# Quadcopter with payload dropping system

**Who needs it and why**
- Civil protection and coast rescue services must get water, medicine and radios to people cut off by flood or cliff.
- They buy by tender: the cheapest bid that meets every clause wins.

**What it must do**
- Carry four separate loads and drop each on command, in any order.
- Bear 2.5 kg at any one place, and 6.5 kg in all.
- Take the usual load, a 1.5 l PET bottle: 86 mm across, 313 mm tall, 1.5 kg, with a 33 mm ring under its cap.
- Hover for 12 minutes with four bottles, with a fifth of the charge left.
- Give at least 1.8 times its weight in thrust with 6.5 kg aboard.
- Keep its loads if power or the radio link fails, and report which places are full.
- Be loaded with the rotors unable to start. A stop control on the aircraft and one by radio both work without the flight computer.

**What it must fit**
- The services' own battery: 44.4 V, 12 Ah, 145 x 110 x 90 mm, 3 kg, changed without tools.
- The crews' loading trestle, from which it takes off. It lands empty on firm ground at up to 1 m/s.

**Limits**
- 9 kg ready to fly, with battery, without loads.
- 2.0 m across the turning propellers.
- Steady rain and years of strong sun.
- The release gear, or a damaged arm, is changed at the station with hand tools.

**Business**
- 120 a year.
- Works cost under €6,000 without battery; tooling under €40,000.
- We are a mid-sized builder of light machines, with machining, sheet metal, printing, welding, wiring and assembly. Suppliers offer castings, forgings, extrusions, laminates, mouldings, formed plastics, springs and circuit boards.

---

## What the loads and the clock ask for

Four bottles weigh 6 kg, the aircraft about 10.1 kg. I size the hover at 16.3 kg all-up, so 40 N a rotor. The battery holds 533 Wh, of which I may use 80 %. Twelve minutes therefore allows 2.1 kW.

The loads also shift the balance. The worst case is 2.5 kg on both hooks at one end of a row.

## Propellers: 25 inch

At 40 N, a 635 mm disc needs 287 W of ideal power. A real blade takes about 1.25 N m at 3,300 rpm, which is 432 W. Four rotors at 85 % electrical efficiency draw 2.03 kW and the electronics about 15 W, so 80 % of the battery lasts 12.5 minutes.

A 560 mm propeller needs 13 % more power and gives 11 minutes. A 762 mm one with the same gap between tips reaches over 2.0 m. With 635 mm and the motors on a 1,100 mm diagonal, the tips span 1.75 m and pass about 155 mm apart.

The bought motors, 1.5 kW each, give about 84 N at full power. Four of them, leaning 7°, lift 333 N against 163 N of weight with 6.5 kg aboard.

## Motors under the arms

A motor on top of the arm turns its open bell to the rain and leaves no place for a mast. Hung below, it shows the rain its closed base. A post above each arm tip then holds an antenna well away from the frame, and the speed controller's fins stand in the rotor's inflow.

The motors lean inward by 7°. As the arms run at 51° and the motors lie at 45°, the lean has a lever of 57 mm and adds 7 N mm of yaw to the 31 N mm that each newton of thrust gives by drag.

## Arms that stay clear of the rotors' beat in the hover

Strength is no issue: 84 N at 406 mm puts 21 MPa in a 35 x 31 carbon tube. Stiffness decides. At 110 GPa the tube gives 140 N/mm, and with 0.69 kg at its tip it rings at 72 Hz. The loaded hover turns at 55 Hz. A 30 x 26 tube would ring at 56 Hz, right on the hover.

Each arm sits 45 mm deep in a slit aluminium clamp. A short M3 screw at each end sets its angle. There is no folding hinge to work loose, and a damaged arm comes out with hand tools, though the rack, rails and belly cover must come off first to unplug it.

## A frame round the battery

Two 2.5 mm plates stand 45 mm apart. The battery drops through a well in the upper one into a tray on the lower one. The front clamps lie between the plates, which leaves the front deck free for the flight controller. The rear clamps lie on top, so they need box spacers below and a bridge plate above, and the rear rotors stand 47.5 mm higher.

The plates are carbon laminate with glued-in nuts. Laser-cut 6061 would cost less and take pressed-in nuts, but it would add about 0.2 kg to an aircraft that is already too heavy. The mass aim decides this against the cost aim.

Laminate creeps a little under screw heads, but friction holds 2,400 N at each rear clamp, where 480 N act. It is also about a third less stiff than 6061. The arms' 72 Hz takes the frame as rigid, so it has to be measured on these plates.

In salt damp, carbon also corrodes the bare aluminium standoffs and steel screws that touch it. So these joints have to be sealed with lacquer once they are tight, a step that the assembly order lacks as yet.

## Four loads in a row

A square cluster would bring every load to 81 mm from the centre, but it needs two beams. A row at 115 mm pitch hangs on one sawn 40 x 25 x 3 channel and leaves 29 mm between bottles. Its worst imbalance is 5 kg at a mean of 115 mm, or 5.6 N m. The rotors answer with 3.6 N each, out of 40.

The rack hangs from the belly rails by a socket and spigot with one M6 cross bolt. That bolt and one plug free it.

## A latch that holds without power

A servo arm that carries the load itself must fight it all the time, and may let go when the power fails. Here a 4 mm stainless pin, held on both sides of a wire eye, bears the weight. A spring pushes it shut, and the servo only draws it.

With 1.2 times 2.5 kg on the eye, friction at eye and bores is 2 x 0.3 x 29.4 N = 17.6 N. The spring adds up to 15 N. On a 12 mm horn that makes 0.39 N m. With the link's slant I estimate 0.46 N m, to be tested. The servo is rated at 0.5 and peaks at 1.0 N m. Its 60° swing draws the pin 12 mm.

An inductive switch reports each eye. A funnel under the pocket lets the crew push an eye home by feel.

## Legs longer than the loads

Each side has one splayed strut and one skid. At 64 N/mm a leg, an empty touchdown at 1 m/s gives about 620 N. That acts 155 mm from the socket's mouth: 96 N m on 375 mm³ is 257 MPa, plus 7 MPa along the 20 x 17 tube, which bears 600.

The feet reach 26 mm below the bottles. Struts 198 mm shorter would save 27 g each, but the bottles would hang 164 mm below the feet, and a stuck one would tip the aircraft at touchdown. With all four aboard, 1 m/s gives about 800 N a leg. That is 340 MPa in the strut and 208 MPa in the socket, whose 6061 yields at 276, and the aircraft sinks 13 mm.

The skids stand 529 mm apart. Whether the crews' trestle takes that width has to be asked of the services.

## Power that can be cut from two sides

A 200 A solid-state switch conducts only while the stop button at the tail and the radio's switched output are both closed. Neither signal passes through the flight controller. The radio's 5 V does, so its output must be shown to open when that supply fails. But at the tail a hand must pass the turning rear propellers, so the button must move out past their tips, on a rod through the gap between them. That rod is over half a metre long. Its stiffness has to be worked out, because if it rings with the rotors it may shake the button's contacts open in flight. An unswitched output keeps the 5 V supplies live, so the latches work with the drives dead.

Each arm's power leads run inside its tube, past plastic plugs that cover the cut ends, to a socket on the distribution board. Leads to the belly cover have slack loops, so the cover can be lowered before unplugging.

## Making 120 a year

- **Flat parts** are laser-cut, except the lower, top and bridge plates, which a supplier cuts from carbon laminate. The tray is 5052, which folds at a 2 mm radius.
- **Clamps, motor mounts and latch bodies** are milled. Die-casting tools would eat the tooling budget at 240 to 480 pieces a year.
- **Shells** are vacuum-formed ASA, which stands the sun. Their flanks taper to leave the tool.
- **The rack's hood and the small brackets** are sintered PA12, without tools.
- **The tip posts** earn a mould: 480 a year, thin, closed and transparent to radio. The mast has 1° of draft.
- **Bought:** motors, propellers, controllers, servos, carbon tubes, electronics, plugs and screws.

## Assembly and service

The frame is built up from the lower plate, then come legs, boards and waist shell. Arms are built aside with motor and controller, pushed in through rubber boots, clocked, clamped and plugged in. Belly cover, rails and rack follow, then battery, dome and propellers.

For a battery change, two sprung catches free the hinged dome, and two straps and the main plug free the pack. Lifting a tip post opens the bay over the motor's screws and plugs.

## Check against the brief

- **Four loads, any order:** met; one servo and pin each.
- **2.5 kg a place, 6.5 kg in all:** met on paper, as 29.4 N puts about 110 MPa in the eye's 2.5 mm wire, which yields above 205; release under load to be tested.
- **Bottle:** met; a cord under its ring ties it to the eye.
- **12 minutes:** 12.5 by calculation; to be tested.
- **Thrust 1.8 times weight:** met on paper, 2.0.
- **Holds without power or link; reports loads:** met without power, as the load bears across a pin that a spring keeps shut. The software's locked default on a lost link is still to be tested, and so are the switches: their 1.5 mm range is for flat steel, and the eye's round wire may lie 0.9 mm away.
- **Loading with dead rotors; two stops:** missed. The rotors stay dead and both stops cut the power, but the button on the aircraft can't be reached safely past turning propellers.
- **Battery:** met; its 145 x 110 mm fit a tray of 147 x 113 mm, no tools.
- **Trestle:** open; its width has to be compared with the skids' 529 mm.
- **Landing at 1 m/s:** to be tested. The struts bear it by calculation, empty or with four bottles, but the skid clamps use an estimated 3.0 of their 5 mm of ground clearance, and 3.9 with the bottles.
- **9 kg:** missed, at about 10.1 kg, even with carbon plates. A mass budget has to find 1.1 kg and room for a parachute, at more cost.
- **2.0 m:** met, 1.75 m.
- **Rain and sun:** to be tested, also with salt water where metal touches the carbon plates.
- **Rack and arm changed with hand tools:** met.
- **Cost and tooling:** not costed; quotes for parts and tools have to be set against €6,000 and €40,000. Laser-cut sheet, bought tube, formed shells and sintered parts serve them; the carbon plates don't.

These points stay open:

- The aircraft cannot fly on three rotors. If one stops, up to 16.6 kg falls, so it needs a parachute with its own trigger; its mass has to be worked out, and the height below which people must keep clear. The model that follows has neither the parachute, nor the stop button's rod, nor the stiffer arm tubes, nor the mass saving still to be found, and all four hold up its release.
- On its long legs the empty aircraft tips over at about 19° fore and aft, by estimate, where short ones would stand 26°. The services must say what slopes they land on; steep ones call for longer skids.
- Near full throttle (78 Hz) the rotors pass the arms' 72 Hz. Even 1.8 times the weight takes 75 Hz, so a speed limit won't do: a stiffer tube has to be worked out.
- The latch spring works up to 750 MPa, with little margin for endless life. Its wire has to be worked out for the number of drops in service.
- Four stalled servos draw 9.2 A of a 10 A supply, which peaks at 14 A; their real draw has to be measured.

design.py (build123d, millimetres) builds the pieces and their assembly, and ends with product, the parts list, where each made piece names the folder of its shop programs. Its other words: bodies: what moves as one, the first standing still; joins: how the copies of a body hold; joints: a tree, each at 0 in the pose drawn; after: joints that move first; holds_by: the pair that keeps a setting, or hand, or load; lifted: off the floor for this move; loops: pins that close a linkage; springs: their two ends; cables: drawn only; order: each copy with the way it comes from, and how far; show: about six seconds of the product at work; comes_out: pulls right out; slings: cloth or cord fast to two bodies; limbs: a latch, tab or flap that bends as part of its piece; carries: the load of its use; yearly: how many are made in a year; spec: the ratings, loads, sizes and flows of such a product; drives: what moves each axis; tools: tool points with their payload; balances: it walks, flies, swims or balances. Part 1 of 4:

FILE: design.py
"""Quadcopter with inverted rotors and a four-place release rack. The nose points to -x."""

import functools
import math

from build123d import *


# Heights of the main datums
SKID_Z = 16.5  # the skids' axis; their feet stand on the ground, at zero
LOAD_Z = 26.5  # the hanging bottles clear the ground
PIN_Z = LOAD_Z + 360  # release pins; zero of the rack's heights
DECK_Z = LOAD_Z + 617  # top of the lower plate; zero of the body's heights

# Holes by screw size
CLEAR = {3: 3.4, 4: 4.5}
PITCH = {3: 0.5, 4: 0.7}
BOLT_HOLE = 4.1  # a close fit for the cross bolts of the struts
NUT_HOLE = 4.2  # bonded nut M3
CLAMP_PLAY, SOCKET_PLAY = 0.1, 0.2  # ground carbon tube, in a slit bore and in a bonded one
LEAD_IN, EDGE = 0.8, 0.5

# Rotors, from the front left round to the front right. 1 and 3 turn anticlockwise, so that the lean helps the yaw:
# a newton of thrust gives 31 N mm by the rotor's drag and 7 N mm more by its lean.
CORNERS = [(-1, -1), (1, -1), (1, 1), (-1, 1)]
MOTOR_XY = 389
ARM_ANGLE = 51
MOTOR_LEAN = 7
BLADE_ANGLES = [12, 170, 100, 168]

# Arm: x runs outward, from zero at the motor's axis
# Carbon of 110 GPa gives 140 N/mm under 0.69 kg: the first mode, 72 Hz, lies 30 % over the rotors' 55 Hz in the loaded hover (44 Hz empty).
ARM_D, ARM_WALL = 35, 2
ARM_BORE = ARM_D + CLAMP_PLAY
ARM_ROOT, ARM_TIP = -451, -26
TUBE_SCREW_IN, TUBE_SCREW_HOLE = 10, 3.1  # a short screw near each end clocks the tube and keeps it in
LEAD_BORE = 25  # the leads' way through plugs, blocks and mounts
PLUG_L, PLUG_RIM, PLUG_PRESS, PLUG_GROOVE_D, PLUG_GROOVE_W = 16, 1, 0.08, 28, 4
PLUG_D, PLUG_RIM_D = ARM_D - 2 * ARM_WALL + PLUG_PRESS, ARM_D - 1

# Root block
BLOCK_L, BLOCK_W, BLOCK_H, BLOCK_EDGE, BLOCK_LIP = 48, 50, 45, 1, 2
BLOCK_MOUTH = ARM_ROOT - PLUG_RIM - BLOCK_LIP
BLOCK_X = BLOCK_MOUTH + BLOCK_L / 2
BLOCK_SCREWS = [(x, y) for y in (-21, 21) for x in (-19, 19)]  # the last two cross the slit
BLOCK_TUBE_SCREW = ARM_ROOT + TUBE_SCREW_IN - BLOCK_X
BLOCK_WAIST, BLOCK_SPINE, BLOCK_NOOK = 28, 16, 5.5
BLOCK_CLEAR_DEPTH, BLOCK_WINDOW = 25, 30
SLIT = 1.5

# Motor mount: a slit collar, a bulkhead, an open bay over the motor's screws, and an end wall for the speed controller
MOUNT_IN, MOUNT_OUT, MOUNT_WALL = -57, 26, 6
MOUNT_W, MOUNT_TOP, MOUNT_BOTTOM = 45, 20, -29
MOUNT_EDGE = 0.8  # chamfers that clear the rounds inside the post's hood
BULKHEAD_X = ARM_TIP + PLUG_RIM
BAY_X, BAY_FLOOR = (BULKHEAD_X + MOUNT_WALL, MOUNT_OUT - MOUNT_WALL), -18.5
COLLAR_R, COLLAR_TOP, COLLAR_LUG_W, COLLAR_FLAT = 20, 26, 14, 8
PAD = -25  # motor face, along the motor's axis
PAD_FLOOR, MOTOR_SEAT = 4.5, 7.5
MOTOR_SCREWS = [(15 * math.cos(math.radians(a)), 15 * math.sin(math.radians(a))) for a in (45, 135, 225, 315)]  # M4 on PCD 30
PHASE_SLOT_X, PHASE_SLOT_W, PHASE_Y, PHASE_Z = -17.5, 6, (-8, 0, 8), 12
LINER_L, LINER_WALL, LINER_GRIP = 9, 1.2, 0.15  # a rubber liner keeps the motor's leads off the slot's edges
PINCH_X, PINCH_Z, PINCH_SEAT, PINCH_BORE = (-51, -43), 21.5, 6, 6
SLIT_FLOOR = 11
END_WINDOW, END_WINDOW_Z = (23, 24, 3.5), 4  # width, height and radius
POST_SCREWS, POST_THREAD = [(BULKHEAD_X + MOUNT_WALL / 2, 11), (MOUNT_OUT - MOUNT_WALL / 2, 11)], 7  # x and z, on both sides

# Tip post and antenna
POST_D, POST_X, POST_TOP, POST_WALL, POST_EDGE = 32, 28, 110, 1.5, 3
POST_DRAFT, POST_MIDDLE = 1, 65  # the mast has its diameter at this height and tapers
POST_STEP, POST_HEM = 49.5, PAD + 1
POST_NOOK, SLEEVE_NOOK = POST_WALL / 2, 0.4  # radii of the inside corners and of the sleeve's root
ANTENNA_D, ANTENNA_L, ANTENNA_EDGE, SLEEVE_L, SLEEVE_WALL = 13, 54, 1, 8, 0.9

# Speed controller, 66 x 38 x 19 over its fins, which stand in the rotor's inflow: 15 W in the hover warm it by about 30 K
ESC_W, ESC_Z, ESC_T, ESC_FIN, ESC_FINS, ESC_FIN_PITCH = 38, (-17, 49), 14, 5, 7, 3.5
ESC_SCREWS = [(y, z) for y in (-15.5, 15.5) for z in (-11, 5)]
THERMAL_T = 0.5
ESC_X = MOUNT_OUT + THERMAL_T
BULLET_D, BULLET_L, BULLET_GRIP = 3.5, 8, 12

# Motor, downward from its mounting face
BASE_D, BASE_T, TUBE_D = 74, 6, 26
BELL_D, BELL_WALL, BELL_Z = 80, 1.5, (-7, -30)
BOSS_D, BOSS_Z = 32, -35
STATOR_D, STATOR_Z, TEETH, POLES = 70, (-10, -22), 24, 28
YOKE_T, MAGNET_W = 1.6, 6  # a steel ring behind the magnets carries their flux; the bell is aluminium
SHAFT_D, SHAFT_END = 10, -49
BEARING_D, BEARING_W, BEARING_Z = 19, 5, (-8.5, -25)  # 6800

# Propeller: radius, chord, pitch angle and thickness of each section
PROP_D, HUB_D, HUB_T = 635, 36, 12
BLADE = [(14, 20, 0, 9), (36, 25, 12, 8), (65, 44, 21, 6.5), (105, 58, 19, 5), (160, 52, 14, 4), (220, 40, 10.5, 3), (275, 28, 8.5, 2.2), (305, 19, 7.5, 1.6), (PROP_D / 2, 8, 7, 1)]
AEROFOIL = [(0, 0.36, 0.6, 0.42, 0), (0, -0.28, -0.4, -0.24, 0)]
PROP_SCREWS = [(10, 0), (0, 10), (-10, 0), (0, -10)]  # M3 on PCD 20
CAP_D, CAP_T = 32, 3

# Centre frame
PLATE_T, WALL_T = 2.5, 1.5
TOP_Z = BLOCK_H + PLATE_T  # upper faces of the top plate and the bridge
BRIDGE_Z = 2 * TOP_Z
PLATE_QUARTER = [(157, 61), (117, 93), (70, 100)]
BRIDGE_HALF = [(144, 10), (157, 28), (157, 60), (114, 92), (80, 50), (100, 28)]  # the stop button passes its notch
WELL_L, WELL_W = 154, 126
DUCT, DUCTS = (20, 56, 5), [(-90, 0), (90, 0)]  # length, width and radius; edged in both plates
MAIN_DUCT = (28, 11, 5)
GROMMET_WALL, GROMMET_LIP = 1, 1.2
CORNER_WINDOWS = [(a * 90, b * 78, 18, 22) for a, b in CORNERS]  # x, y, length and width
LOWER_WINDOWS = [(0, 0, 132, 42), (0, -52, 100, 26), (-128, 0, 26, 32), (127, 0, 26, 32)] + CORNER_WINDOWS
TOP_WINDOWS = [(128, 0, 34, 34), (-122, 0, 24, 24)] + CORNER_WINDOWS
WINDOW_R = 8
MAIN_X, MAIN_Y, MAIN_POLES, MAIN_SCREWS = -46, 72, (-8, 8), (-20, 20)
SIDE_WALL_X, SIDE_WALL_Y, SIDE_WALL_L = 55, 86, 60
END_WALL_X, END_WALL_L, END_TABS = 153, 90, (-28, 28)
TAB_L, TAB_H, TAB_PLAY, BOX_TAB = 14, 2, 0.3, 8
ARM_BOX, BOX_WALL = 50, 1.5
RAIL_POST_AF, SHORT_STUD = 7, 6

# Battery and tray
BATTERY = (145, 110, 90)
TRAY_L, TRAY_W, TRAY_T, TRAY_R, TRAY_H = 150, 116, 1.5, 2, 20
TRAY_SIDE, TRAY_END = 130, 56
FLARE_W, FLARE_UP, FLARE_ANGLE, FLARE_SIDE, FLARE_END = 56, 1, 35, 12, 7  # the flares reach out past the edges of the well
PAD_T = 5
BATTERY_Z = TRAY_T + PAD_T
STRAP_X, STRAP_W, STRAP_T = 42, 20, 1.5
STRAP_SLOT_W, STRAP_SLOT_H, STRAP_SLOT_IN = STRAP_W + 2, 10, 6

# Boards and units
BOARD_T, BOARD_HOLE = 1.6, 3.2
PDB_L, PDB_W, PDB_R, PDB_POST = 100, 68, 3, 10
PDB_SCREWS = [(x, y) for x in (-25, 25) for y in (-29, 29)]
PDB_Z = -PLATE_T - PDB_POST
XT60_Y, XT60_POLE, XT60_W, XT60_H, XT60_L, XT60_GRIP = 17, 3.6, 15.5, 8.2, 17, 14
XT60_PINS, XT60_HOLE, FEED_HOLE = 15.4, 2.7, 4.4  # the pins lie so far behind the socket's mouth
PLUG_GRIP = 0.02
PDB_FEEDS, PDB_TAPS, PDB_SENSE, PDB_AUX = [(-9, 24), (9, 24)], [(20, -9), (20, 9)], (-20, 0), (2, 0)
PORT_W, PORT_H, PORT_WALL = 7, 4, 0.7  # latching sockets on the units
SWITCH_AT, SWITCH, SWITCH_SCREWS = (13, 49), (70, 26, 16), (-29, 29)
SWITCH_TERMINALS, SWITCH_PORTS, TERMINAL_H = [(x, 5) for x in (-26, -10, 10, 26)], [(x, -8) for x in (-26, 0, 26)], 8
REGULATOR_AT, REGULATOR_SCREWS, REGULATOR_PORTS, REGULATOR_H = [(127, -11), (127, 11)], (-19.5, 19.5), (-9, 9), 14
RADIO_X, RADIO, RADIO_SCREWS = -128, (32, 40, 22), [(x, y) for x in (-19.5, 19.5) for y in (-13, 13)]
RADIO_PORTS = [(y, z) for z in (8.5, 17.5) for y in (-4.5, 4.5)]
FC_X, FC, FC_SCREWS, DAMPER_H = -122, (44, 44, 16), [(x, y) for x in (-17, 17) for y in (-17, 17)], 8
FC_PORTS = {"radio": (15, -8), "voltage": (15, 0), "receiver": (15, 8), "arm 1": (5, -16), "arm 2": (5, -8), "rack": (5, 0), "arm 3": (5, 8), "arm 4": (5, 16),
            "rangefinder": (-5, -8), "supply": (-5, 8)}
GNSS_X, GNSS, GNSS_SCREWS, GNSS_PORTS = 122, (36, 44, 12), (-12, 12), (-13, 0, 13)
FINDER_AT, FINDER_LEAN, FINDER_SEAT = (100, -56), 10, 6  # it looks down between the loads and the left skid, 40 mm clear of the rack
FINDER_H, FINDER_EAR, FINDER_SCREWS = 12, 2, (-17.5, 17.5)
EAR_T = 3.5
STOP_AT, STOP_LEAN, STOP_D, STOP_DEPTH, STOP_GRIP, BUSH_PITCH = (168.2, 0, 58), 2.5, 12, 20, 1.7, 0.75
STOP_FLANGE, STOP_SEAL_T, STOP_SQUEEZE = 18, 3, 0.3  # a rubber washer beds it on the curved wall and keeps the rain out
TAPPING_PILOT = 1.8

# Skins as plan outlines: height, front, rear, half width, fullness at front and rear, and for the waist their slope
SKIN_T = 1.4
RIM_Z, RIM_SLOPE, BELLY_POST, CHIN_POST = 80, 9, 65, 100
FLOOR, CHIN_FLOOR = (-PLATE_T - post - SKIN_T for post in (BELLY_POST, CHIN_POST))
DOME = [(-3, -169, 162, 105, 3.6, 4.8), (10, -158, 155, 103, 3.2, 3.9), (20, -147, 145, 100, 3, 3.1), (30, -134, 131, 95, 3, 2.6), (40, -119, 114, 86, 2.9, 2.4),
        (50, -101, 89, 72, 2.7, 2.3), (58, -81, 60, 56, 2.4, 2.2), (63, -63, 37, 41, 2.2, 2.1), (66, -45, 14, 24, 2, 2), (67, -34, 0, 14, 2, 2)]  # above the rim
WAIST = [(-31, -184, 172.4, 115.7, 3.6, 4.8, 0), (5, -182.2, 170.2, 113.7, 3.6, 4.8, 3), (40, -180, 168.1, 111.8, 3.6, 4.8, 6), (62, -177, 166.8, 110.6, 3.6, 4.8, RIM_SLOPE),
         (73, -173, 166, 109.8, 3.6, 4.8, RIM_SLOPE), (77.5, -170, 164, 108.6, 3.6, 4.8, RIM_SLOPE), (RIM_Z, -166, 161, 106, 3.6, 4.8, RIM_SLOPE)]
BELLY = [(FLOOR, -150, 144, 80, 3.6, 4.8), (-68, -156, 150, 86, 3.6, 4.8), (-64, -167, 158, 97, 3.6, 4.8), (-57, -174, 163, 104, 3.6, 4.8), (-45, -178, 167, 109, 3.6, 4.8),
         (-18, -180, 169, 111, 3.6, 4.8)]
CHIN = [(CHIN_FLOOR, -162, -108, 38, 3, 3), (-103, -166, -102, 43, 3, 3), (-99, -170, -95, 49, 3, 3), (-90, -172, -88, 54, 3, 3), (-72, -173, -79, 59, 3, 3), (-50, -174, -70, 62, 3, 3)]
HOOD = [(-25, -166, 166, 44, 6, 6), (-10, -166, 166, 44, 6, 6), (5, -166, 166, 44, 6, 6), (19, -162, 162, 44, 6, 6), (31, -152, 152, 43, 6, 6),
        (41, -137, 137, 40, 6, 6), (46, -122, 122, 34, 6, 6)]
TURRET = [(36, -56, 56, 33, 6, 6), (48, -55, 55, 33, 6, 6), (59, -54, 54, 32, 6, 6), (67, -51, 51, 30, 6, 6), (70, -46, 46, 26, 6, 6)]

# Seams, openings, hinge and catches
SKIRT_Z, BELLY_TOP = -27, -22  # the waist laps over the belly and sheds the rain
RIM_ROW, RIM_W = (0, -168, 163, 106, 3.6, 4.8), 5.5
SEAL_T, SEAL_GAP = 5, 3.4
GLUE, FREE_GLUE = 0.1, 0.4  # bond lines on the tool's side of a formed shell, and on its free side
BOOT_D, BOOT_BORE, BOOT_L, BOOT_NOSE, BOOT_X, BOOT_HOLE = 40.4, 33, 26, 8, -394, 40
BRACKET_Y, BRACKET_W, BRACKET_H, BRACKET_FACE = 93, 16, 15, (109.65, 108.8)
BRACKET_AT = [(-31, -0.1), (45, 0.45)]  # the waist is a little wider at the rear
BELLY_SCREWS = [(a * 72, b * 66) for a, b in CORNERS] + [(134, y) for y in (-24, 24)]
CHIN_SCREWS = [(-135, y) for y in (-28, 28)]
POST_HOLE, LEG_SLOT_W, LEG_SLOT_Y = 9.5, 28, 89
VENT_W, VENT_PITCH, VENTS = 3, 7, [(100, FLOOR, 6, 46), (-127, CHIN_FLOOR, 4, 36)]  # x, z, count and length
LENS_SLOT, LENS_WINDOW = (25, 13), (28, 16)
HINGE_X, HINGE_Z, KNUCKLE_D, KNUCKLE_IN, KNUCKLE_OUT, DOME_OPEN = 172, 112, 9, 14, 22, 105
HINGE_LAND = (87, 91)
CATCH_X, CATCH_Y, CATCH_W, CATCH_T, CATCH_ROOT, CATCH_OPEN = -3, 111.8, 18, 2.2, 4, 8
CATCH_LIP, CATCH_LIP_H = 9, 12  # a fingertip goes under it
PEG_D, PEG_Z, PEG_L, PEG_RAMP, PEG_HOLE = 9.6, -28, 4.2, 2, 10
STAY_AT, STAY_D, STAY_HOLE, STAY_BEND, STAY_RUNS, KNOT_D = (34, 79.5), 2, 4, 5, (13, 27), 5.6
LUG_Y, LUG_Z, LUG_L, LUG_H = 93.5, (3, 8), 30, 17

# Leg: z runs up the strut, from zero at the skid's axis
# Strut, skid and feet give 64 N/mm a leg. Landing empty at 1 m/s puts 620 N on each: 264 MPa in carbon that bears 600,
# 161 MPa in the socket, and 3.0 mm of the 5 mm that the feet hold the tee off the ground.
SKID_Y, SKID_D, SKID_L, STRUT_D, LEG_WALL, SPLAY = 264.5, 18, 432, 20, 1.5, 16
LEG_L = (DECK_Z - PLATE_T - SKID_Z) / math.cos(math.radians(SPLAY))
SOCKET_Y = SKID_Y - LEG_L * math.sin(math.radians(SPLAY))
SOCKET_D, SOCKET_L, SOCKET_DEPTH = 24, 86, 74
FLANGE_D, FLANGE_W, FLANGE_T = 52, 30, 10
SOCKET_SCREWS = [(x, y) for x in (-18, 18) for y in (-8.5, 8.5)]
LEG_BOX_L, LEG_BOX_W = 45, 25
STRUT_Z = (11, LEG_L - SOCKET_L + SOCKET_DEPTH)
TEE_D, TEE_BARREL, TEE_L, TEE_H, TEE_GAP, TEE_WEB = 28, 23, 58, 46, 1, 5
TEE_BOLT, TEE_SEAT, TEE_SCREWS, TEE_PLAY = 34, 12, [(-18.5, 18), (18.5, 18)], 0.1
SHOE_D, SHOE_L, SHOE_END, SHOE_BORE, SHOE_NOSE = 33, 42, 5, 17, 18

# Rack mount
RAIL_Y, RAIL_L, RAIL_W, RAIL_H, RAIL_R, RAIL_END_T, RAIL_RIB = 42, 136, 10, 8, 3, 4, 104
RAIL_POST_X, RAIL_POST_L, RAIL_PITCH, RAIL_HOLES, RAIL_SLOT = 60, 70, 15, 7, 4
RAIL_Z = DECK_Z - PLATE_T - RAIL_POST_L
RAIL_POSTS = [(a * RAIL_POST_X, b * RAIL_Y) for a, b in CORNERS]
ADAPTER_X, ADAPTER_W, ADAPTER_T = (-25, 55), 96, 3
ADAPTER_SCREWS = [(x * RAIL_PITCH, y) for x in (-1, 3) for y in (-RAIL_Y, RAIL_Y)]
ADAPTER_Z = RAIL_Z - RAIL_H - ADAPTER_T
RACK_PLUG_AT, RACK_PLUG_L, RACK_PLUG_D, RACK_PLUG_PITCH = (68, 22), 36, 12, 1
RACK_SOCKET_H, RACK_SOCKET_OUT, RACK_PLUG_IN, PANEL_NUT_T = 16, 11.5, 8, 2.5
NECK_D, NECK_BORE, NECK_L, NECK_ROOF, NECK_PLAY = 42, 37, 45, 8, 0.06
SPIGOT_BASE, SPIGOT_L, SPIGOT_BORE, SPIGOT_FLOOR = 17, 28, 33, 8
NECK_SCREWS = [(11, 0), (0, 11), (-11, 0), (0, -11)]
LOCK_HOLE, LOCK_UP = 6.2, 15
SPIGOT_Z = ADAPTER_Z - NECK_L - SPIGOT_BASE
RACK_PLATE_L, RACK_PLATE_W, RACK_PLATE_T = 170, 62, 3

# Rack
HOOK_PITCH = 115
HOOKS = [k * HOOK_PITCH for k in (-1.5, -0.5, 0.5, 1.5)]
HANGER_X, HANGER_Y, HANGER_T = 78, 25, 8
HANGER_TOP = SPIGOT_Z - RACK_PLATE_T - PIN_Z
HANGER_SCREWS, HANGER_FOOT = (12, 22), 7
WEB_Y, BEAM_T, BEAM_H, BEAM_W, BEAM_BOTTOM = -9, 3, 40, 25, -9  # channel 40 x 25 x 3
BEAM_TOP = BEAM_BOTTOM + BEAM_H
BEAM_END, BEAM_FLANGE, BEAM_SHOULDER, BEAM_NOSE = 184, 100, 144, 9
BEAM_EDGE, BEAM_UNBROKEN = 0.3, BEAM_FLANGE + 6  # the web's ends stand out of the hood, so their edges are broken
BEAM_DUCTS, BEAM_DUCT_D, BEAM_DUCT_Y = (-10, 10), 15, -23
HOOD_BOTTOM, HOOD_SCREW_Y = -10, 14
GLAND_AT, GLAND_D, GLAND_PITCH, GLAND_SEAT = (108, 14, 47), 12, 1.5, 3.5
LID_Z, LID_LIP, LID_SEAT, LID_SCREWS = 58, 2.5, 2, (-49, 49)
RELEASE_L, RELEASE_W, RELEASE_R, RELEASE_HOLE, RELEASE_Z = 88, 44, 5, 2.4, 38
RELEASE_SCREWS = [(x, y) for x in (-39, 39) for y in (-17, 17)]
RELEASE_PORTS, PORT_Y = (-27, -9, 9, 27), (-11, -2)  # the servos' row, then the load switches'
FEED_PORT, SAFETY_PORT, BUTTON_PORT = (24, 15), (-15, 13), (-26, 13)
PANEL_Y, PANEL_Z, PANEL_T, PANEL_DEPTH = 44.5, 16, 3, 18  # safety switch and load button
TOGGLE_X, TOGGLE_D, BUTTON_X, BUTTON_D = 0, 6, -26, 7

# Latch: x runs from the hook toward the pin's tip
FORK_X, FORK_Z, FORK_FRONT, FORK_HEAD, FORK_LEAD_IN = (-40.5, 11), (-5.5, 6.5), 4, 9, 0.4
POCKET_W, POCKET_L, POCKET_ROOF = 4.5, 11.2, 5  # its roof and ends hold the bail's eye in line with the pin, and in reach of the load switch
FUNNEL_D, FUNNEL_RUN, FUNNEL_ANGLE = 15, 2, 82  # the bail swings 35 degrees each way
WINDOW_X, WINDOW_FLOOR = (-38.5, -8), -4
FORK_SCREWS = (-30, -14)
PIN_BORE, PIN_D, PIN_TIP, PIN_EYE, PIN_TAIL = 4, 3.92, 9.5, -42.5, -45
PIN_CONE, PIN_POINT = 3, 1
CLIP_GROOVE, CLIP_T = 3.2, 0.6
SPRING_WIRE, SPRING_D, SPRING_COILS, SPRING_FREE = 0.7, 6.5, 19, 44  # the pin guides it and keeps its end coil on the clip; it holds the pin shut when the servo is dead
SPRING_L = WINDOW_X[1] - CLIP_T - WINDOW_X[0]
SERVO_Z, SERVO_CASE, SERVO_SHAFT, SERVO_SCREWS = 17, (40, 20), 10, [(x, z) for x in (-14, 34) for z in (-5, 5)]  # standard servo, 48 x 10
SERVO_WINDOW = (41, 20.6, 2.2)
SPLINE_D, SPLINE_Y, SPLINE_TEETH = 5.9, (4, 8), 25
HORN_R, SWING, HORN_Y = 12, 60, (10.5, 13)
STROKE = 2 * HORN_R * math.sin(math.radians(SWING / 2))
HORN_TIP_Z = SERVO_Z - HORN_R * math.cos(math.radians(SWING / 2))
LINK_SPAN, LINK_Y, LINK_ENDS, LINK_R, WIRE, WIRE_HOLE = 21, 6.5, (-4.5, 16), 4, 2, 2.1
LINK_L = math.hypot(LINK_SPAN, HORN_TIP_Z)
SENSOR_D, SENSOR_PITCH, SENSOR_HOLE, SENSOR_Y = 4, 0.5, 4.2, (-5.8, -20.8)  # its face lies just behind the pocket's wall, above the funnel

# Load: it hangs by a cord on the lower eye of the bail, and swings there without cocking the bail
BOTTLE_D, BOTTLE_H, BOTTLE_NECK, RING_D, RING_Z, NECK_H = 86, 313, 26, 33, 290, 14  # neck finish PCO 1881
BAIL_WIRE, EYE_R, EYE_TURN, EYE_PITCH = 2.5, 4, 295, 20
BAIL_Z = PIN_Z - LOAD_Z + PIN_D / 2 + BAIL_WIRE / 2 - EYE_R  # above the bottle's foot
CORD_D, CORD_KNOT = 3, 7

UP = (Align.CENTER, Align.CENTER, Align.MIN)
X, Y, Z = Vector(1, 0, 0), Vector(0, 1, 0), Vector(0, 0, 1)


# Places


def facing(at, way):
    return Location(Plane(at, z_dir=way))


def point(place, x=0, y=0, z=0):
    return (place * Pos(x, y, z)).position


def direction(place, way):
    return point(place, *way) - place.position


def arm_place(a, b):
    """The rear arms lie on the top plate, the front arms under it."""
    heading = math.degrees(math.atan2(b * math.sin(math.radians(ARM_ANGLE)), a * math.cos(math.radians(ARM_ANGLE))))
    return Pos(a * MOTOR_XY, b * MOTOR_XY, BLOCK_H / 2 + (TOP_Z if a > 0 else 0)) * Rot(0, 0, heading)


def block_holes(arms, holes):
    return [tuple(point(arm, BLOCK_X + x, y))[:2] for arm in arms for x, y in holes]


def station(hook):
    """Side, and the servo's x: the outer servos stand behind their pins, the inner ones over them."""
    side, reach = math.copysign(1, hook), -LINK_SPAN if abs(hook) > HOOK_PITCH else LINK_SPAN
    return side, hook + side * (PIN_EYE - STROKE / 2 + reach)


BODY, RACK, OVER = Pos(0, 0, DECK_Z), Pos(0, 0, PIN_Z), Rot(180, 0, 0)
LEAN, UPRIGHT = Rot(0, -MOTOR_LEAN, 0), Rot(0, MOTOR_LEAN, 0)
ROOTS = [arm_place(*corner) for corner in CORNERS]
FRONT, REAR = [ROOTS[0], ROOTS[3]], ROOTS[1:3]
RIM = Plane((0, 0, RIM_Z), x_dir=(math.cos(math.radians(RIM_SLOPE)), 0, math.sin(math.radians(RIM_SLOPE))),
            z_dir=(-math.sin(math.radians(RIM_SLOPE)), 0, math.cos(math.radians(RIM_SLOPE))))
LID = RIM.offset(SEAL_GAP).location
BRACKETS = [Pos(x, side * y, 0) * Rot(0, 0, 90 - 90 * side) for side in (1, -1) for x, y in BRACKET_AT]
CATCHES = [LID * Pos(CATCH_X, 0, 0) * Rot(0, 0, turn) for turn in (180, 0)]
BRACKET_SCREWS = [tuple(point(bracket, 0, BRACKET_Y))[:2] for bracket in BRACKETS]
LEG_BOXES = [(0, side * SOCKET_Y) for side in (-1, 1)]
SIDE_WALLS = [(a * SIDE_WALL_X, b * SIDE_WALL_Y) for a, b in CORNERS]
STRUT_SCREWS = [(x + dx, y + dy) for x, y in LEG_BOXES for dx, dy in SOCKET_SCREWS]
BEAM_SERVOS = [station(hook) for hook in HOOKS]
ARM_BOXES = [Pos(0, 0, -arm.position.Z) * arm * Pos(BLOCK_X, 0, 0) for arm in REAR]
STOP = Pos(STOP_AT) * Rot(0, 90 - STOP_LEAN, 0)
FINDER_BASE, FINDER_TILT = Pos(*FINDER_AT, FLOOR + SKIN_T), Pos(0, 0, FINDER_SEAT) * Rot(-FINDER_LEAN, 0, 0)
LENS_AT = (FINDER_AT[0], FINDER_AT[1] - (FINDER_SEAT + SKIN_T) * math.tan(math.radians(FINDER_LEAN)))


# Features, used inside a BuildPart


def rod(at, way, d, length, mode=Mode.ADD):
    with Locations(facing(at, way)):
        Cylinder(d / 2, length, align=UP, mode=mode)


def hole(at, way, d, depth):
    rod(at, way, d, depth, Mode.SUBTRACT)


def lead_in(at, way, d, size=LEAD_IN):
    with Locations(facing(at, way)):
        Cone(d / 2 + size, d / 2, size, align=UP, mode=Mode.SUBTRACT)


def slab(xs, ys, zs, mode=Mode.ADD):
    with Locations([tuple(sum(pair) / 2 for pair in (xs, ys, zs))]):
        Box(*(abs(b - a) for a, b in (xs, ys, zs)), mode=mode)


def port(at, way=Z):
    """A keyed, latching socket on a bought unit; the plug on its lead is left out"""
    room = PORT_W - 2 * PORT_WALL
    with Locations(facing(at, way)):
        Box(PORT_W, PORT_W, PORT_H, align=UP)
        with Locations((0, 0, PORT_WALL)):
            Box(room, room, PORT_H, align=UP, mode=Mode.SUBTRACT)
        with Locations((room / 2, 0, PORT_H / 2)):
            Box(PORT_W - room, 2, PORT_H, align=UP, mode=Mode.SUBTRACT)


def both(half):
    return -half, half


def turned(profile, radii=()):
    """A body of revolution about z from (r, z) corners; radii rounds some of them."""
    with BuildPart() as part:
        with BuildSketch(Plane.XZ) as section:
            Polygon(*profile, align=None)
            for corner, radius in radii:
                fillet(section.vertices().sort_by_distance(corner)[0], radius)
        revolve(axis=Axis.Z)
    return part.part


def ring(z, front, rear, half, front_n, rear_n, slope=0, inset=0):
    """Points round a plan outline: fullness 2 is an ellipse, 6 nearly a rectangle."""
    points, count = [], 32
    for k in range(count):
        c, s = math.cos(2 * math.pi * k / count), math.sin(2 * math.pi * k / count)
        n = rear_n if c > 0 else front_n
        r = (abs(c) ** n + abs(s) ** n) ** (-1 / n)
        x = (front + rear) / 2 + ((rear - front) / 2 - inset) * r * c
        points.append(Vector(x, (half - inset) * r * s, z + x * math.tan(math.radians(slope))))
    return points


def closed(points):
    return Wire([Edge.make_spline(points, periodic=True, parameters=list(range(len(points) + 1)))])


def faired(rows):
    """Rows at even steps, on curves that pass through the given ones and don't overshoot."""
    steps = [math.hypot(b[0] - a[0], max(abs(v - u) for u, v in zip(a[1:4], b[1:4]))) for a, b in zip(rows, rows[1:])]
    rates = [[(v - u) / step for u, v in zip(a, b)] for a, b, step in zip(rows, rows[1:], steps)]
    slopes = [rates[0], *([2 * p * q / (p + q) if p * q > 0 else 0 for p, q in zip(a, b)] for a, b in zip(rates, rates[1:])), rates[-1]]
    count, out = math.ceil(sum(steps) / min(steps)), []
    for i in range(count + 1):
        run, k = i * sum(steps) / count, 0
        while k < len(steps) - 1 and run > steps[k]:
            run, k = run - steps[k], k + 1
        t = run / steps[k]
        out.append([(1 + 2 * t) * (1 - t) ** 2 * a + t * t * (3 - 2 * t) * b + steps[k] * t * (1 - t) * ((1 - t) * p - t * q)
                    for a, b, p, q in zip(*rows[k:k + 2], *slopes[k:k + 2])])
    return out


def skin(rows, wall=0):
    """The solid through the rows, or the room that a wall leaves inside it."""
    rings, wires = [ring(*row) for row in faired(rows)], []
    for i, points in enumerate(rings):
        below, above, count = rings[max(i - 1, 0)], rings[min(i + 1, len(rings) - 1)], len(points)
        normals = [(points[(k + 1) % count] - points[k - 1]).cross(above[k] - below[k]).normalized() for k in range(count)]
        if i in (0, len(rings) - 1):
            cap = (points[0] - points[count // 2]).cross(Y).normalized() * (1 if i else -1)
            normals = [(normal + cap) / (1 + normal.dot(cap)) for normal in normals]
        wires.append(closed([at - normal * wall for at, normal in zip(points, normals)]))
    return Solid.make_loft(wires)


def drilled(sketch, thickness, holes):
    """A flat piece from its sketch and {diameter: places}."""
    with BuildPart() as part:
        extrude(sketch, thickness, dir=Z)
        for d, places in holes.items():
            with Locations(*places):
                Hole(d / 2)
    return part.part



WALL_SLOTS = [(x, y, 0) for x, y in SIDE_WALLS] + [(x, y, 90) for x in both(END_WALL_X) for y in END_TABS]
BOX_SLOTS = [box * Pos(x, 0) for box, length in [(box, ARM_BOX) for box in ARM_BOXES] + [(Pos(at), LEG_BOX_L) for at in LEG_BOXES] for x in both((length - BOX_WALL) / 2)]
BLOCK_MIDDLE = [(0, 0)]
UNIT_SCREWS = [(x + dx, y) for x, y in REGULATOR_AT for dx in REGULATOR_SCREWS] + [(RADIO_X + x, y) for x, y in RADIO_SCREWS]
TRAY_SCREWS = PDB_SCREWS + [(SWITCH_AT[0] + x, SWITCH_AT[1]) for x in SWITCH_SCREWS]
LOWER_HOLES = {
    CLEAR[4]: block_holes(ROOTS, BLOCK_SCREWS) + STRUT_SCREWS + RAIL_POSTS,
    BLOCK_WINDOW: block_holes(ROOTS, BLOCK_MIDDLE),
    CLEAR[3]: TRAY_SCREWS,
    NUT_HOLE: BELLY_SCREWS + CHIN_SCREWS + UNIT_SCREWS,
}
TOP_HOLES = {
    CLEAR[4]: block_holes(ROOTS, BLOCK_SCREWS) + STRUT_SCREWS,
    BLOCK_WINDOW: block_holes(ROOTS, BLOCK_MIDDLE),
    STAY_HOLE: [(STAY_AT[0], y) for y in both(STAY_AT[1])],
    NUT_HOLE: [(FC_X + x, y) for x, y in FC_SCREWS] + [(MAIN_X + x, MAIN_Y) for x in MAIN_SCREWS] + BRACKET_SCREWS,
}
BRIDGE_HOLES = {
    CLEAR[4]: block_holes(REAR, BLOCK_SCREWS),
    BLOCK_WINDOW: block_holes(REAR, BLOCK_MIDDLE),
    CLEAR[3]: [(GNSS_X + x, 0) for x in GNSS_SCREWS],
}


def plate_sketch(windows):
    half = PLATE_QUARTER + [(-x, y) for x, y in PLATE_QUARTER[::-1]]
    with BuildSketch() as sketch:
        Polygon(*half, *[(-x, -y) for x, y in half], align=None)
        fillet(sketch.vertices(), 6)
        with Locations(*[Pos(x, y) * Rot(0, 0, turn) for x, y, turn in WALL_SLOTS]):
            Rectangle(TAB_L + TAB_PLAY, WALL_T + TAB_PLAY, mode=Mode.SUBTRACT)
        for x, y, length, width in windows:
            with Locations((x, y)):
                RectangleRounded(length, width, WINDOW_R, mode=Mode.SUBTRACT)
        with Locations(*DUCTS):
            RectangleRounded(*DUCT, mode=Mode.SUBTRACT)
    return sketch.sketch


def make_lower_plate():
    with BuildSketch() as sketch:
        add(plate_sketch(LOWER_WINDOWS))
        with Locations(*BOX_SLOTS):
            Rectangle(BOX_WALL + TAB_PLAY, BOX_TAB + TAB_PLAY, mode=Mode.SUBTRACT)
        with Locations((MAIN_X, MAIN_Y)):
            RectangleRounded(*MAIN_DUCT, mode=Mode.SUBTRACT)
    return drilled(sketch.sketch, PLATE_T, LOWER_HOLES)


def make_top_plate():
    with BuildSketch() as sketch:
        add(plate_sketch(TOP_WINDOWS))
        RectangleRounded(WELL_L, WELL_W, 5, mode=Mode.SUBTRACT)
        with Locations((MAIN_X, MAIN_Y)):
            RectangleRounded(30.5, 11.5, 2, mode=Mode.SUBTRACT)
    return drilled(sketch.sketch, PLATE_T, TOP_HOLES)


def make_bridge_plate():
    with BuildSketch() as sketch:
        Polygon(*BRIDGE_HALF, *[(x, -y) for x, y in BRIDGE_HALF[::-1]], align=None)
        fillet(sketch.vertices(), 4)
    return drilled(sketch.sketch, PLATE_T, BRIDGE_HOLES)


def wall(length, tabs, windows):
    """Bonded upright in the lower plate's slots, and then to the top plate, which its chamfered tabs lead down."""
    with BuildPart() as part:
        with BuildSketch() as sketch:
            with Locations(*[(x, 0) for x in tabs]):
                Rectangle(TAB_L, BLOCK_H + 2 * TAB_H)
            chamfer(sketch.vertices(), LEAD_IN)
            Rectangle(length, BLOCK_H)
            with GridLocations(length / windows, 0, windows, 1):
                RectangleRounded(length / windows - 14, BLOCK_H - 18, 9, mode=Mode.SUBTRACT)
        extrude(amount=WALL_T)
    return part.part


def make_side_wall():
    return wall(SIDE_WALL_L, [0], 1)


def make_end_wall():
    return wall(END_WALL_L, END_TABS, 2)


def box_spacer(length, width):
    """Rectangular tube, clamped between the plates by the screws inside it; two tabs place it on the lower plate."""
    with BuildPart() as part:
        with BuildSketch(Plane.XY.offset(-TAB_H)):
            Rectangle(length, width)
            Rectangle(length - 2 * BOX_WALL, width - 2 * BOX_WALL, mode=Mode.SUBTRACT)
        extrude(amount=TAB_H + BLOCK_H)
        for side in (-1, 1):
            slab(both(length), (side * BOX_TAB / 2, side * width), (-TAB_H, 0), Mode.SUBTRACT)
    return part.part


def make_leg_box():
    """Stands over a leg, and passes the leg's moment to both plates."""
    return box_spacer(LEG_BOX_L, LEG_BOX_W)


def make_arm_box():
    """Stands under a rear root block as its shear web: 480 N at full thrust, where four screws at 3 kN hold 2,400 N by friction."""
    return box_spacer(ARM_BOX, ARM_BOX)


def make_root_block():
    """A slit clamp between two plates, with a lip that the arm stops on; the upper screws on the slit side draw it shut."""
    top = BLOCK_H / 2
    with BuildPart() as part:
        Box(BLOCK_L, BLOCK_W, BLOCK_H)
        chamfer(part.edges().filter_by(Axis.X), BLOCK_EDGE)
        hole((BLOCK_L / 2, 0, 0), -X, ARM_BORE, BLOCK_L - BLOCK_LIP)
        hole((BLOCK_L / 2, 0, 0), -X, LEAD_BORE, BLOCK_L)
        lead_in((BLOCK_L / 2, 0, 0), -X, ARM_BORE)
        with BuildSketch():
            with Locations(*[(0, y) for y in both(BLOCK_SPINE / 2 + BLOCK_W / 2)]):
                RectangleRounded(BLOCK_WAIST, BLOCK_W, BLOCK_NOOK)
        extrude(amount=top, both=True, mode=Mode.SUBTRACT)
        slab(both(BLOCK_L), (0, BLOCK_W), both(SLIT / 2), Mode.SUBTRACT)
        for x, y in BLOCK_SCREWS:
            hole((x, y, top), -Z, CLEAR[4], BLOCK_CLEAR_DEPTH)
            hole((x, y, top), -Z, 4, BLOCK_H)
        hole((BLOCK_TUBE_SCREW, 0, top), -Z, 3, top)
    return part.part


def make_battery_tray():
    def channel(plane, width, length):
        with BuildPart() as bent:
            with BuildSketch(plane):
                with Locations((0, TRAY_H)):
                    RectangleRounded(width, 2 * TRAY_H, TRAY_R + TRAY_T)
                    RectangleRounded(width - 2 * TRAY_T, 2 * (TRAY_H - TRAY_T), TRAY_R, mode=Mode.SUBTRACT)
                split(bisect_by=Plane.XZ.offset(-TRAY_H), keep=Keep.TOP)
            extrude(amount=length / 2, both=True)
        return bent.part

    def flare(width, length):
        """The lip of the flange on +x, bent outward."""
        with BuildPart() as bent:
            with BuildLine() as middle:
                upright = Line(((width - TRAY_T) / 2, TRAY_H), ((width - TRAY_T) / 2, TRAY_H + FLARE_UP))
                bend = JernArc(upright @ 1, Y, TRAY_R + TRAY_T / 2, -FLARE_ANGLE)
                Line(bend @ 1, bend @ 1 + (bend % 1) * length)
            with BuildSketch(Plane(upright @ 0, x_dir=X, z_dir=Y)):
                Rectangle(TRAY_T, FLARE_W)
            sweep(path=middle.wire())
        return bent.part.rotate(Axis.X, 90)

    with BuildPart() as part:
        add(channel(Plane.YZ, TRAY_W, TRAY_SIDE))
        add(channel(Plane.XZ, TRAY_L, TRAY_END))
        for turn, lip in ((0, flare(TRAY_L, FLARE_END)), (90, flare(TRAY_W, FLARE_SIDE))):
            with PolarLocations(0, 2, turn):
                add(lip)
        for x in both(STRAP_X):
            for side in (-1, 1):
                slab((x - STRAP_SLOT_W / 2, x + STRAP_SLOT_W / 2), (side * (TRAY_W / 2 - STRAP_SLOT_IN), side * TRAY_W), (-1, STRAP_SLOT_H), Mode.SUBTRACT)
        with BuildSketch():
            RectangleRounded(*LOWER_WINDOWS[0][2:], WINDOW_R)
        extrude(amount=TRAY_T, mode=Mode.SUBTRACT)
        for d, places in ((3, TRAY_SCREWS), (4, RAIL_POSTS)):
            for x, y in places:
                hole((x, y, 0), Z, CLEAR[d], TRAY_T)
    return part.part


def make_battery_pad():
    with BuildSketch() as sketch:
        RectangleRounded(BATTERY[0] - 4, BATTERY[1] - 8, 4)
    return drilled(sketch.sketch, PAD_T, {9: TRAY_SCREWS + RAIL_POSTS})


def make_distribution_board():
    with BuildSketch() as sketch:
        RectangleRounded(PDB_L, PDB_W, PDB_R)
    pins = [(a * (PDB_L / 2 - XT60_PINS), b * XT60_Y + y) for a, b in CORNERS for y in both(XT60_POLE)]
    return drilled(sketch.sketch, BOARD_T, {BOARD_HOLE: PDB_SCREWS, XT60_HOLE: pins, FEED_HOLE: [(x, -y) for x, y in PDB_FEEDS]})




def rim_face(inset=0):
    return Face(closed(ring(*RIM_ROW, inset=inset)))


def make_waist_shell():
    with BuildPart() as part:
        add(skin(WAIST))
        add(skin(WAIST, SKIN_T), mode=Mode.SUBTRACT)
        split(bisect_by=Plane.XY.offset(SKIRT_Z), keep=Keep.TOP)
        extrude(RIM * rim_face(RIM_W), 4, both=True, mode=Mode.SUBTRACT)
        for arm in ROOTS:
            hole(point(arm, BOOT_X + BOOT_L), -direction(arm, X), BOOT_HOLE, BOOT_L + 5)
        for catch in CATCHES:
            hole(point(catch, 0, CATCH_Y, PEG_Z), -direction(catch, Y), PEG_HOLE, PEG_L + 2)
        hole(point(STOP, z=1), -direction(STOP, Z), STOP_D + 0.3, SKIN_T + 2)
    return part.part


def make_dome():
    """z runs up from its edge."""
    with BuildPart() as part:
        add(skin(DOME))
        add(skin(DOME, SKIN_T), mode=Mode.SUBTRACT)
        split(bisect_by=Plane.XY, keep=Keep.TOP)
    return part.part


BELLY_HOLES = [(CLEAR[3], BELLY_SCREWS, FLOOR), (POST_HOLE, RAIL_POSTS, FLOOR), (RACK_PLUG_D + 0.3, [RACK_PLUG_AT], FLOOR), (CLEAR[3], CHIN_SCREWS, CHIN_FLOOR)]
VENT_SLOTS = [(x + (k - (count - 1) / 2) * VENT_PITCH, z, length) for x, z, count, length in VENTS for k in range(count)]


def make_belly_cover():
    """Air enters the chin under the radio's fan and leaves at the rear."""
    with BuildPart() as room:
        add(skin(BELLY, SKIN_T))
        add(skin(CHIN, SKIN_T))
    with BuildPart() as part:
        add(skin(BELLY))
        add(skin(CHIN))
        add(room.part, mode=Mode.SUBTRACT)
        split(bisect_by=Plane.XY.offset(BELLY_TOP), keep=Keep.BOTTOM)
        with BuildSketch(Plane.XY.offset(FLOOR)):
            with Locations(*[(0, y) for y in both(LEG_SLOT_Y + LEG_SLOT_W)]):
                SlotOverall(2 * LEG_SLOT_W, LEG_SLOT_W, rotation=90)
        extrude(amount=-FLOOR, mode=Mode.SUBTRACT)
        for x, z, length in VENT_SLOTS:
            with BuildSketch(Plane((x, 0, z))):
                SlotOverall(length, VENT_W, rotation=90)
            extrude(amount=2 * SKIN_T, both=True, mode=Mode.SUBTRACT)
        with BuildSketch(Plane((*LENS_AT, FLOOR))):
            SlotOverall(*LENS_WINDOW)
        extrude(amount=2 * SKIN_T, both=True, mode=Mode.SUBTRACT)
        for d, places, z in BELLY_HOLES:
            for x, y in places:
                hole((x, y, z - 1), Z, d, SKIN_T + 2)
    return part.part


def make_rangefinder_seat():
    """A wedge, glued to the belly's floor."""
    with BuildPart() as part:
        with BuildSketch():
            RectangleRounded(44, 20, 3)
        extrude(amount=2 * FINDER_SEAT)
        split(bisect_by=Plane(FINDER_TILT), keep=Keep.BOTTOM)
        with BuildSketch(Plane(FINDER_TILT)):
            SlotOverall(*LENS_SLOT)
        extrude(amount=-2 * FINDER_SEAT, mode=Mode.SUBTRACT)
        for x in FINDER_SCREWS:
            hole(point(FINDER_TILT, x), -direction(FINDER_TILT, Z), TAPPING_PILOT, 2 * FINDER_SEAT)
    return part.part


def make_dome_seal():
    with BuildPart() as part:
        with BuildSketch():
            add(rim_face())
            add(rim_face(RIM_W), mode=Mode.SUBTRACT)
        extrude(amount=SEAL_T, dir=Z)
    return part.part


def make_arm_boot():
    r, bore = BOOT_D / 2, BOOT_BORE / 2
    return turned([(bore, 0), (r - 0.4, 0), (r, BOOT_L - BOOT_NOSE), (bore + 1.2, BOOT_L), (bore, BOOT_L)])


def make_shell_bracket():
    """Glued inside the waist and screwed to the top plate."""
    foot, (low, high) = BRACKET_Y - 6, BRACKET_FACE
    with BuildPart() as part:
        with BuildSketch(Plane.YZ.offset(-BRACKET_W / 2)), Locations((0, TOP_Z)):
            Polygon((foot, 0), (low, 0), (high, BRACKET_H), (high - 2.5, BRACKET_H), (high - 2.5, EAR_T + 4), (high - 6.5, EAR_T), (foot, EAR_T), align=None)
        extrude(amount=BRACKET_W)
        hole((0, BRACKET_Y, TOP_Z), Z, CLEAR[3], EAR_T)
    return part.part


def make_hinge_bracket():
    """Glued to the back of the waist."""
    r, gap = KNUCKLE_D / 2, KNUCKLE_IN + 0.3
    with BuildPart() as part:
        slab((HINGE_X - 8, HINGE_X), both(KNUCKLE_OUT), (HINGE_Z - 36, HINGE_Z - r - 1))
        for side in (-1, 1):
            with BuildSketch(Plane.XZ.offset(side * gap)):
                with Locations((HINGE_X, HINGE_Z)):
                    Circle(r)
                with Locations((HINGE_X - r / 2, HINGE_Z - 26)):
                    Rectangle(r, 1)
                make_hull()
            extrude(amount=side * (KNUCKLE_OUT - gap))
        add(skin(WAIST, -FREE_GLUE), mode=Mode.SUBTRACT)
        slab((HINGE_X - 8, HINGE_X), both(KNUCKLE_OUT), HINGE_LAND)  # a land that sets the bond line
        add(skin(WAIST, -GLUE), mode=Mode.SUBTRACT)
        hole((HINGE_X, -KNUCKLE_OUT, HINGE_Z), Y, 3.2, 2 * KNUCKLE_OUT)
    return part.part


def make_hinge_leaf():
    """Glued to the back of the dome."""
    r = KNUCKLE_D / 2
    with BuildPart() as part:
        with BuildSketch(Plane.XZ):
            with Locations((HINGE_X, HINGE_Z)):
                Circle(r)
                Polygon((0, -0.5), (2, 4), (-19, 11), (-36, 20.5), (-38, 17), (-16, -0.5), align=None)
        extrude(amount=KNUCKLE_IN, both=True)
        add(LID * skin(DOME, -GLUE), mode=Mode.SUBTRACT)
        hole((HINGE_X, -KNUCKLE_IN, HINGE_Z), Y, 3.3, 2 * KNUCKLE_IN)
    return part.part


def make_dome_catch():
    """Glued to the flank of the shut dome, which sets it; its peg springs into a hole in the waist."""
    out, tip = CATCH_Y + CATCH_T, PEG_Z - PEG_D / 2
    with BuildPart() as peg:
        rod((0, CATCH_Y, PEG_Z), -Y, PEG_D, PEG_L)
        chamfer(peg.edges().filter_by(GeomType.CIRCLE).sort_by(Axis.Y)[0], PEG_RAMP)  # a lead-in, as the dome is pressed onto its seal
        split(bisect_by=Plane((0, CATCH_Y, tip), z_dir=(0, 1.3, 1)), keep=Keep.TOP)
    with BuildPart() as part:
        with BuildSketch(Plane.YZ):
            Polygon((CATCH_Y - 14, CATCH_ROOT), (CATCH_Y, CATCH_ROOT), (CATCH_Y, tip - 1), (CATCH_Y + CATCH_LIP, tip - CATCH_LIP_H), (out + CATCH_LIP, tip - CATCH_LIP_H + 1),
                    (out, tip), (out, CATCH_ROOT + 2), (CATCH_Y - 7, CATCH_ROOT + 14), (CATCH_Y - 14, CATCH_ROOT + 14), align=None)
        extrude(amount=CATCH_W / 2, both=True)
        add(skin(DOME, -GLUE).translate((-CATCH_X, 0, 0)), mode=Mode.SUBTRACT)
        add(peg.part)
    return part.part


def make_stay_lug():
    """Glued inside the dome, behind a catch."""
    low, high = LUG_Z
    with BuildPart() as part:
        with BuildSketch(Plane.YZ):
            Polygon((LUG_Y - 5, low), (CATCH_Y, low), (CATCH_Y, LUG_H), (LUG_Y + 3.5, LUG_H), (LUG_Y + 6, high), (LUG_Y - 5, high), align=None)
        extrude(amount=LUG_L / 2, both=True)
        add(skin(DOME, SKIN_T + GLUE).translate((-CATCH_X, 0, 0)), mode=Mode.INTERSECT)
        hole((0, LUG_Y, low), Z, STAY_HOLE, high - low)
    return part.part


def stay_ends(side=1):
    """Where the cord passes the top plate and the lug."""
    return Vector(STAY_AT[0], side * STAY_AT[1], BLOCK_H + PLATE_T / 2), point(LID, CATCH_X, side * LUG_Y, sum(LUG_Z) / 2)


def stay_place(side):
    foot, head = stay_ends(side)
    return Pos(foot) * Rot(math.degrees(math.atan2((head - foot).Z, (head - foot).Y)), 0, 0)


def make_dome_stay():
    foot, head = stay_ends()
    hinge = Vector(HINGE_X, 0, HINGE_Z)
    taut = (hinge + (head - hinge).rotate(Axis.Y, DOME_OPEN) - foot).length
    x, y, (low, high) = (head - foot).X, math.hypot((head - foot).Y, (head - foot).Z), STAY_RUNS
    bight = (x + y - taut - 4 * (2 - math.pi / 2) * STAY_BEND) / 2
    knots = [(0, -PLATE_T / 2 - 2.5), (x, y + (LUG_Z[1] - LUG_Z[0]) / 2 + 2.5)]
    with BuildPart() as part:
        with BuildLine():
            FilletPolyline(knots[0], (0, low), (bight, low), (bight, high), (x, high), knots[1], radius=STAY_BEND)
        with BuildSketch(Plane(knots[0], z_dir=Y)):
            Circle(STAY_D / 2)
        sweep()
        with Locations(*knots):
            Sphere(KNOT_D / 2)
    return part.part


# Arms


def tube(d, wall, length):
    with BuildPart() as part:
        with BuildSketch():
            Circle(d / 2)
            Circle(d / 2 - wall, mode=Mode.SUBTRACT)
        extrude(amount=length)
    return part.part


def make_arm_tube():
    """Bought cut and drilled; the two holes, each through one wall, set the motor's angle."""
    length, r = ARM_TIP - ARM_ROOT, ARM_D / 2
    with BuildPart() as part:
        add(tube(ARM_D, ARM_WALL, length))
        hole((-r, 0, TUBE_SCREW_IN), X, TUBE_SCREW_HOLE, r)
        hole((0, r, length - TUBE_SCREW_IN), -Y, TUBE_SCREW_HOLE, r)
    return part.part


PLUG_GROOVE = (TUBE_SCREW_IN - PLUG_GROOVE_W / 2, TUBE_SCREW_IN + PLUG_GROOVE_W / 2)

def make_tube_plug():
    """Pressed in up to its rim. It keeps the leads off the tube's edge and off the screw, whose tip enters the groove at any angle."""
    r, bore, groove, c = PLUG_D / 2, LEAD_BORE / 2, PLUG_GROOVE_D / 2, LEAD_IN
    return turned([(bore, -PLUG_RIM), (PLUG_RIM_D / 2, -PLUG_RIM), (PLUG_RIM_D / 2, 0), (r, 0), (r, PLUG_GROOVE[0]), (groove, PLUG_GROOVE[0]), (groove, PLUG_GROOVE[1]),
                   (r, PLUG_GROOVE[1]), (r, PLUG_L - c), (r - c, PLUG_L), (bore, PLUG_L)])


def collar_section(plane):
    """Round, with a lug on top for the pinch screws and a flat on each side."""
    flat, half = MOUNT_W / 2, COLLAR_FLAT / 2
    turn = math.atan2(-half, flat) - math.acos(COLLAR_R / math.hypot(flat, half))
    tangent = Vector(COLLAR_R * math.cos(turn), COLLAR_R * math.sin(turn))
    flank = [(tangent.X, tangent.Y), (flat, -half), (flat, half), (COLLAR_LUG_W / 2, COLLAR_TOP)]
    with BuildSketch(plane) as sketch:
        with BuildLine():
            Polyline(*flank, *[(-y, z) for y, z in flank[::-1]])
            ThreePointArc((-tangent.X, tangent.Y), (0, -COLLAR_R), tangent)
        make_face()
    return sketch.sketch


def end_window(plane):
    with BuildSketch(plane) as sketch:
        with Locations((0, END_WINDOW_Z)):
            RectangleRounded(*END_WINDOW)
    return sketch.sketch


def phase_slot():
    with BuildSketch(Plane(LEAN * Pos(PHASE_SLOT_X, 0, PAD))) as sketch:
        SlotCenterToCenter(PHASE_Y[-1] - PHASE_Y[0], PHASE_SLOT_W, rotation=90)
    return sketch.sketch


def make_motor_mount():
    """The tube ends at the bulkhead, so that the motor's screws and plugs lie open once the post is off."""
    axis, side = direction(LEAN, Z), MOUNT_W / 2
    with BuildPart() as part:
        slab((BULKHEAD_X, MOUNT_OUT), both(side), (MOUNT_BOTTOM, MOUNT_TOP))
        chamfer(part.edges().filter_by(Axis.X).group_by(Axis.Z)[-1], MOUNT_EDGE)
        split(bisect_by=Plane(LEAN * Pos(0, 0, PAD)), keep=Keep.TOP)
        extrude(collar_section(Plane.YZ.offset(MOUNT_IN)), BULKHEAD_X - MOUNT_IN, dir=X)
        slab(BAY_X, both(side), (BAY_FLOOR, MOUNT_TOP), Mode.SUBTRACT)
        hole((MOUNT_IN, 0, 0), X, ARM_BORE, BULKHEAD_X - MOUNT_IN)
        lead_in((MOUNT_IN, 0, 0), X, ARM_BORE)
        hole((BULKHEAD_X, 0, 0), X, LEAD_BORE, MOUNT_WALL)
        extrude(end_window(Plane.YZ.offset(BAY_X[1])), MOUNT_WALL, dir=X, mode=Mode.SUBTRACT)
        slab((MOUNT_IN, BAY_X[0]), both(SLIT / 2), (SLIT_FLOOR, COLLAR_TOP), Mode.SUBTRACT)
        for x in PINCH_X:
            hole((x, PINCH_SEAT, PINCH_Z), Y, PINCH_BORE, side)
            hole((x, 0, PINCH_Z), Y, CLEAR[3], side)
            hole((x, 0, PINCH_Z), -Y, 3, side)
        hole((ARM_TIP - TUBE_SCREW_IN, 0, 0), Y, 3, side)
        for x, y in MOTOR_SCREWS:
            hole(point(LEAN, x, y, PAD + PAD_FLOOR), axis, MOTOR_SEAT, 10)
            hole(point(LEAN, x, y, PAD), axis, CLEAR[4], PAD_FLOOR)
        extrude(phase_slot(), 10, dir=axis, mode=Mode.SUBTRACT)
        for x, z in POST_SCREWS:
            for hand in (-1, 1):
                hole((x, hand * side, z), -hand * Y, 3, POST_THREAD)
        for y, z in ESC_SCREWS:
            hole((MOUNT_OUT, y, z), -X, 3, MOUNT_WALL)
    return part.part


def post_taper(drop):
    return drop * math.tan(math.radians(POST_DRAFT))


def post_mast(wall=0):
    """The mast from outside, or the room that a wall leaves in it; z runs along the motor's axis."""
    top = POST_TOP - wall
    foot, head = (POST_D / 2 - wall + post_taper(POST_MIDDLE - z) for z in (POST_HEM, top))
    return Pos(POST_X, 0, 0) * turned([(0, POST_HEM), (foot, POST_HEM), (head, top), (0, top)], [((head, top), POST_EDGE - wall)])


def post_hood(wall):
    """The motor mount's body with draft, grown by a wall and run on past the mast."""
    top, bottom = MOUNT_TOP + wall, MOUNT_BOTTOM - POST_EDGE
    upper, lower = (MOUNT_W / 2 + wall + post_taper(MOUNT_TOP - z) for z in (top, bottom))
    with BuildPart() as part:
        with BuildSketch(Plane(UPRIGHT * Pos(BULKHEAD_X, 0, 0) * Location(Plane.YZ))) as section:
            Polygon((-lower, bottom), (lower, bottom), (upper, top), (-upper, top), align=None)
            fillet(section.vertices().group_by(Axis.Y)[-1], POST_NOOK + wall)
        extrude(amount=MOUNT_OUT + POST_D - BULKHEAD_X)
    return part.part


def post_body(wall=0):
    """Hood and mast from outside, or the room that a wall leaves in them, blended where they meet and cut back for the speed controller."""
    with BuildPart() as part:
        add(post_hood(POST_WALL - wall))
        add(post_mast(wall))
        fillet(part.edges(Select.NEW), POST_NOOK + wall)
        with Locations(UPRIGHT * Pos(MOUNT_OUT, 0, POST_STEP)):
            Box(2 * POST_D, 2 * POST_D, POST_TOP, align=(Align.MIN, Align.CENTER, Align.MAX), mode=Mode.SUBTRACT)
    return part.part


def post_moulding():
    roof, seat, taper = POST_TOP - POST_WALL, (ANTENNA_D + GLUE) / 2, post_taper(SLEEVE_L)
    with BuildPart() as part:
        add(post_body())
        add(post_body(POST_WALL), mode=Mode.SUBTRACT)
        split(bisect_by=Plane.XY.offset(POST_HEM), keep=Keep.TOP)
        with Locations((POST_X, 0, roof)):
            add(turned([(seat, 0), (seat + taper, -SLEEVE_L), (seat + taper + SLEEVE_WALL, -SLEEVE_L), (seat + 2 * taper + SLEEVE_WALL, 0)]))
        fillet(part.edges(Select.LAST).filter_by(GeomType.CIRCLE).group_by(Axis.Z)[-1], SLEEVE_NOOK)
    return part.part


def make_tip_post():
    """Radio-transparent mast on a hood that shuts the mount's bay. It is cut away round the speed controller, whose fins stay in the air."""
    with BuildPart() as part:
        add(post_moulding())
        for x, z in POST_SCREWS:
            hole(point(UPRIGHT, x, -MOUNT_W, z), Y, CLEAR[3], 2 * MOUNT_W)
    return part.part


def make_propeller_cap():
    with BuildSketch() as sketch:
        Circle(CAP_D / 2)
    return drilled(sketch.sketch, CAP_T, {SHAFT_D + 0.3: [(0, 0)], CLEAR[3]: PROP_SCREWS})


# Legs

SPLAYED = Rot(SPLAY, 0, 0)


def make_strut_socket():
    """The strut is bonded in. z runs up it, from zero where its axis meets the lower plate."""
    level, r = SPLAYED.inverse(), SOCKET_D / 2
    with BuildPart() as flats:
        with Locations(level):
            Box(2 * FLANGE_D, FLANGE_W, 60)
    with BuildPart() as flange:
        rod((0, 0, -FLANGE_T), Z, FLANGE_D, 2 * FLANGE_T)
        add(flats.part, mode=Mode.INTERSECT)
        split(bisect_by=Plane(level), keep=Keep.BOTTOM)
    with BuildPart() as part:
        add(turned([(0, -FLANGE_T), (r, -FLANGE_T), (r, EDGE - SOCKET_L), (r - EDGE, -SOCKET_L), (0, -SOCKET_L)]))
        add(flange.part)
        hole((0, 0, -SOCKET_L), Z, STRUT_D + SOCKET_PLAY, SOCKET_DEPTH)
        lead_in((0, 0, -SOCKET_L), Z, STRUT_D + SOCKET_PLAY, EDGE)
        for x, y in SOCKET_SCREWS:
            hole(point(level, x, y), -direction(level, Z), 4, 16)
    return part.part
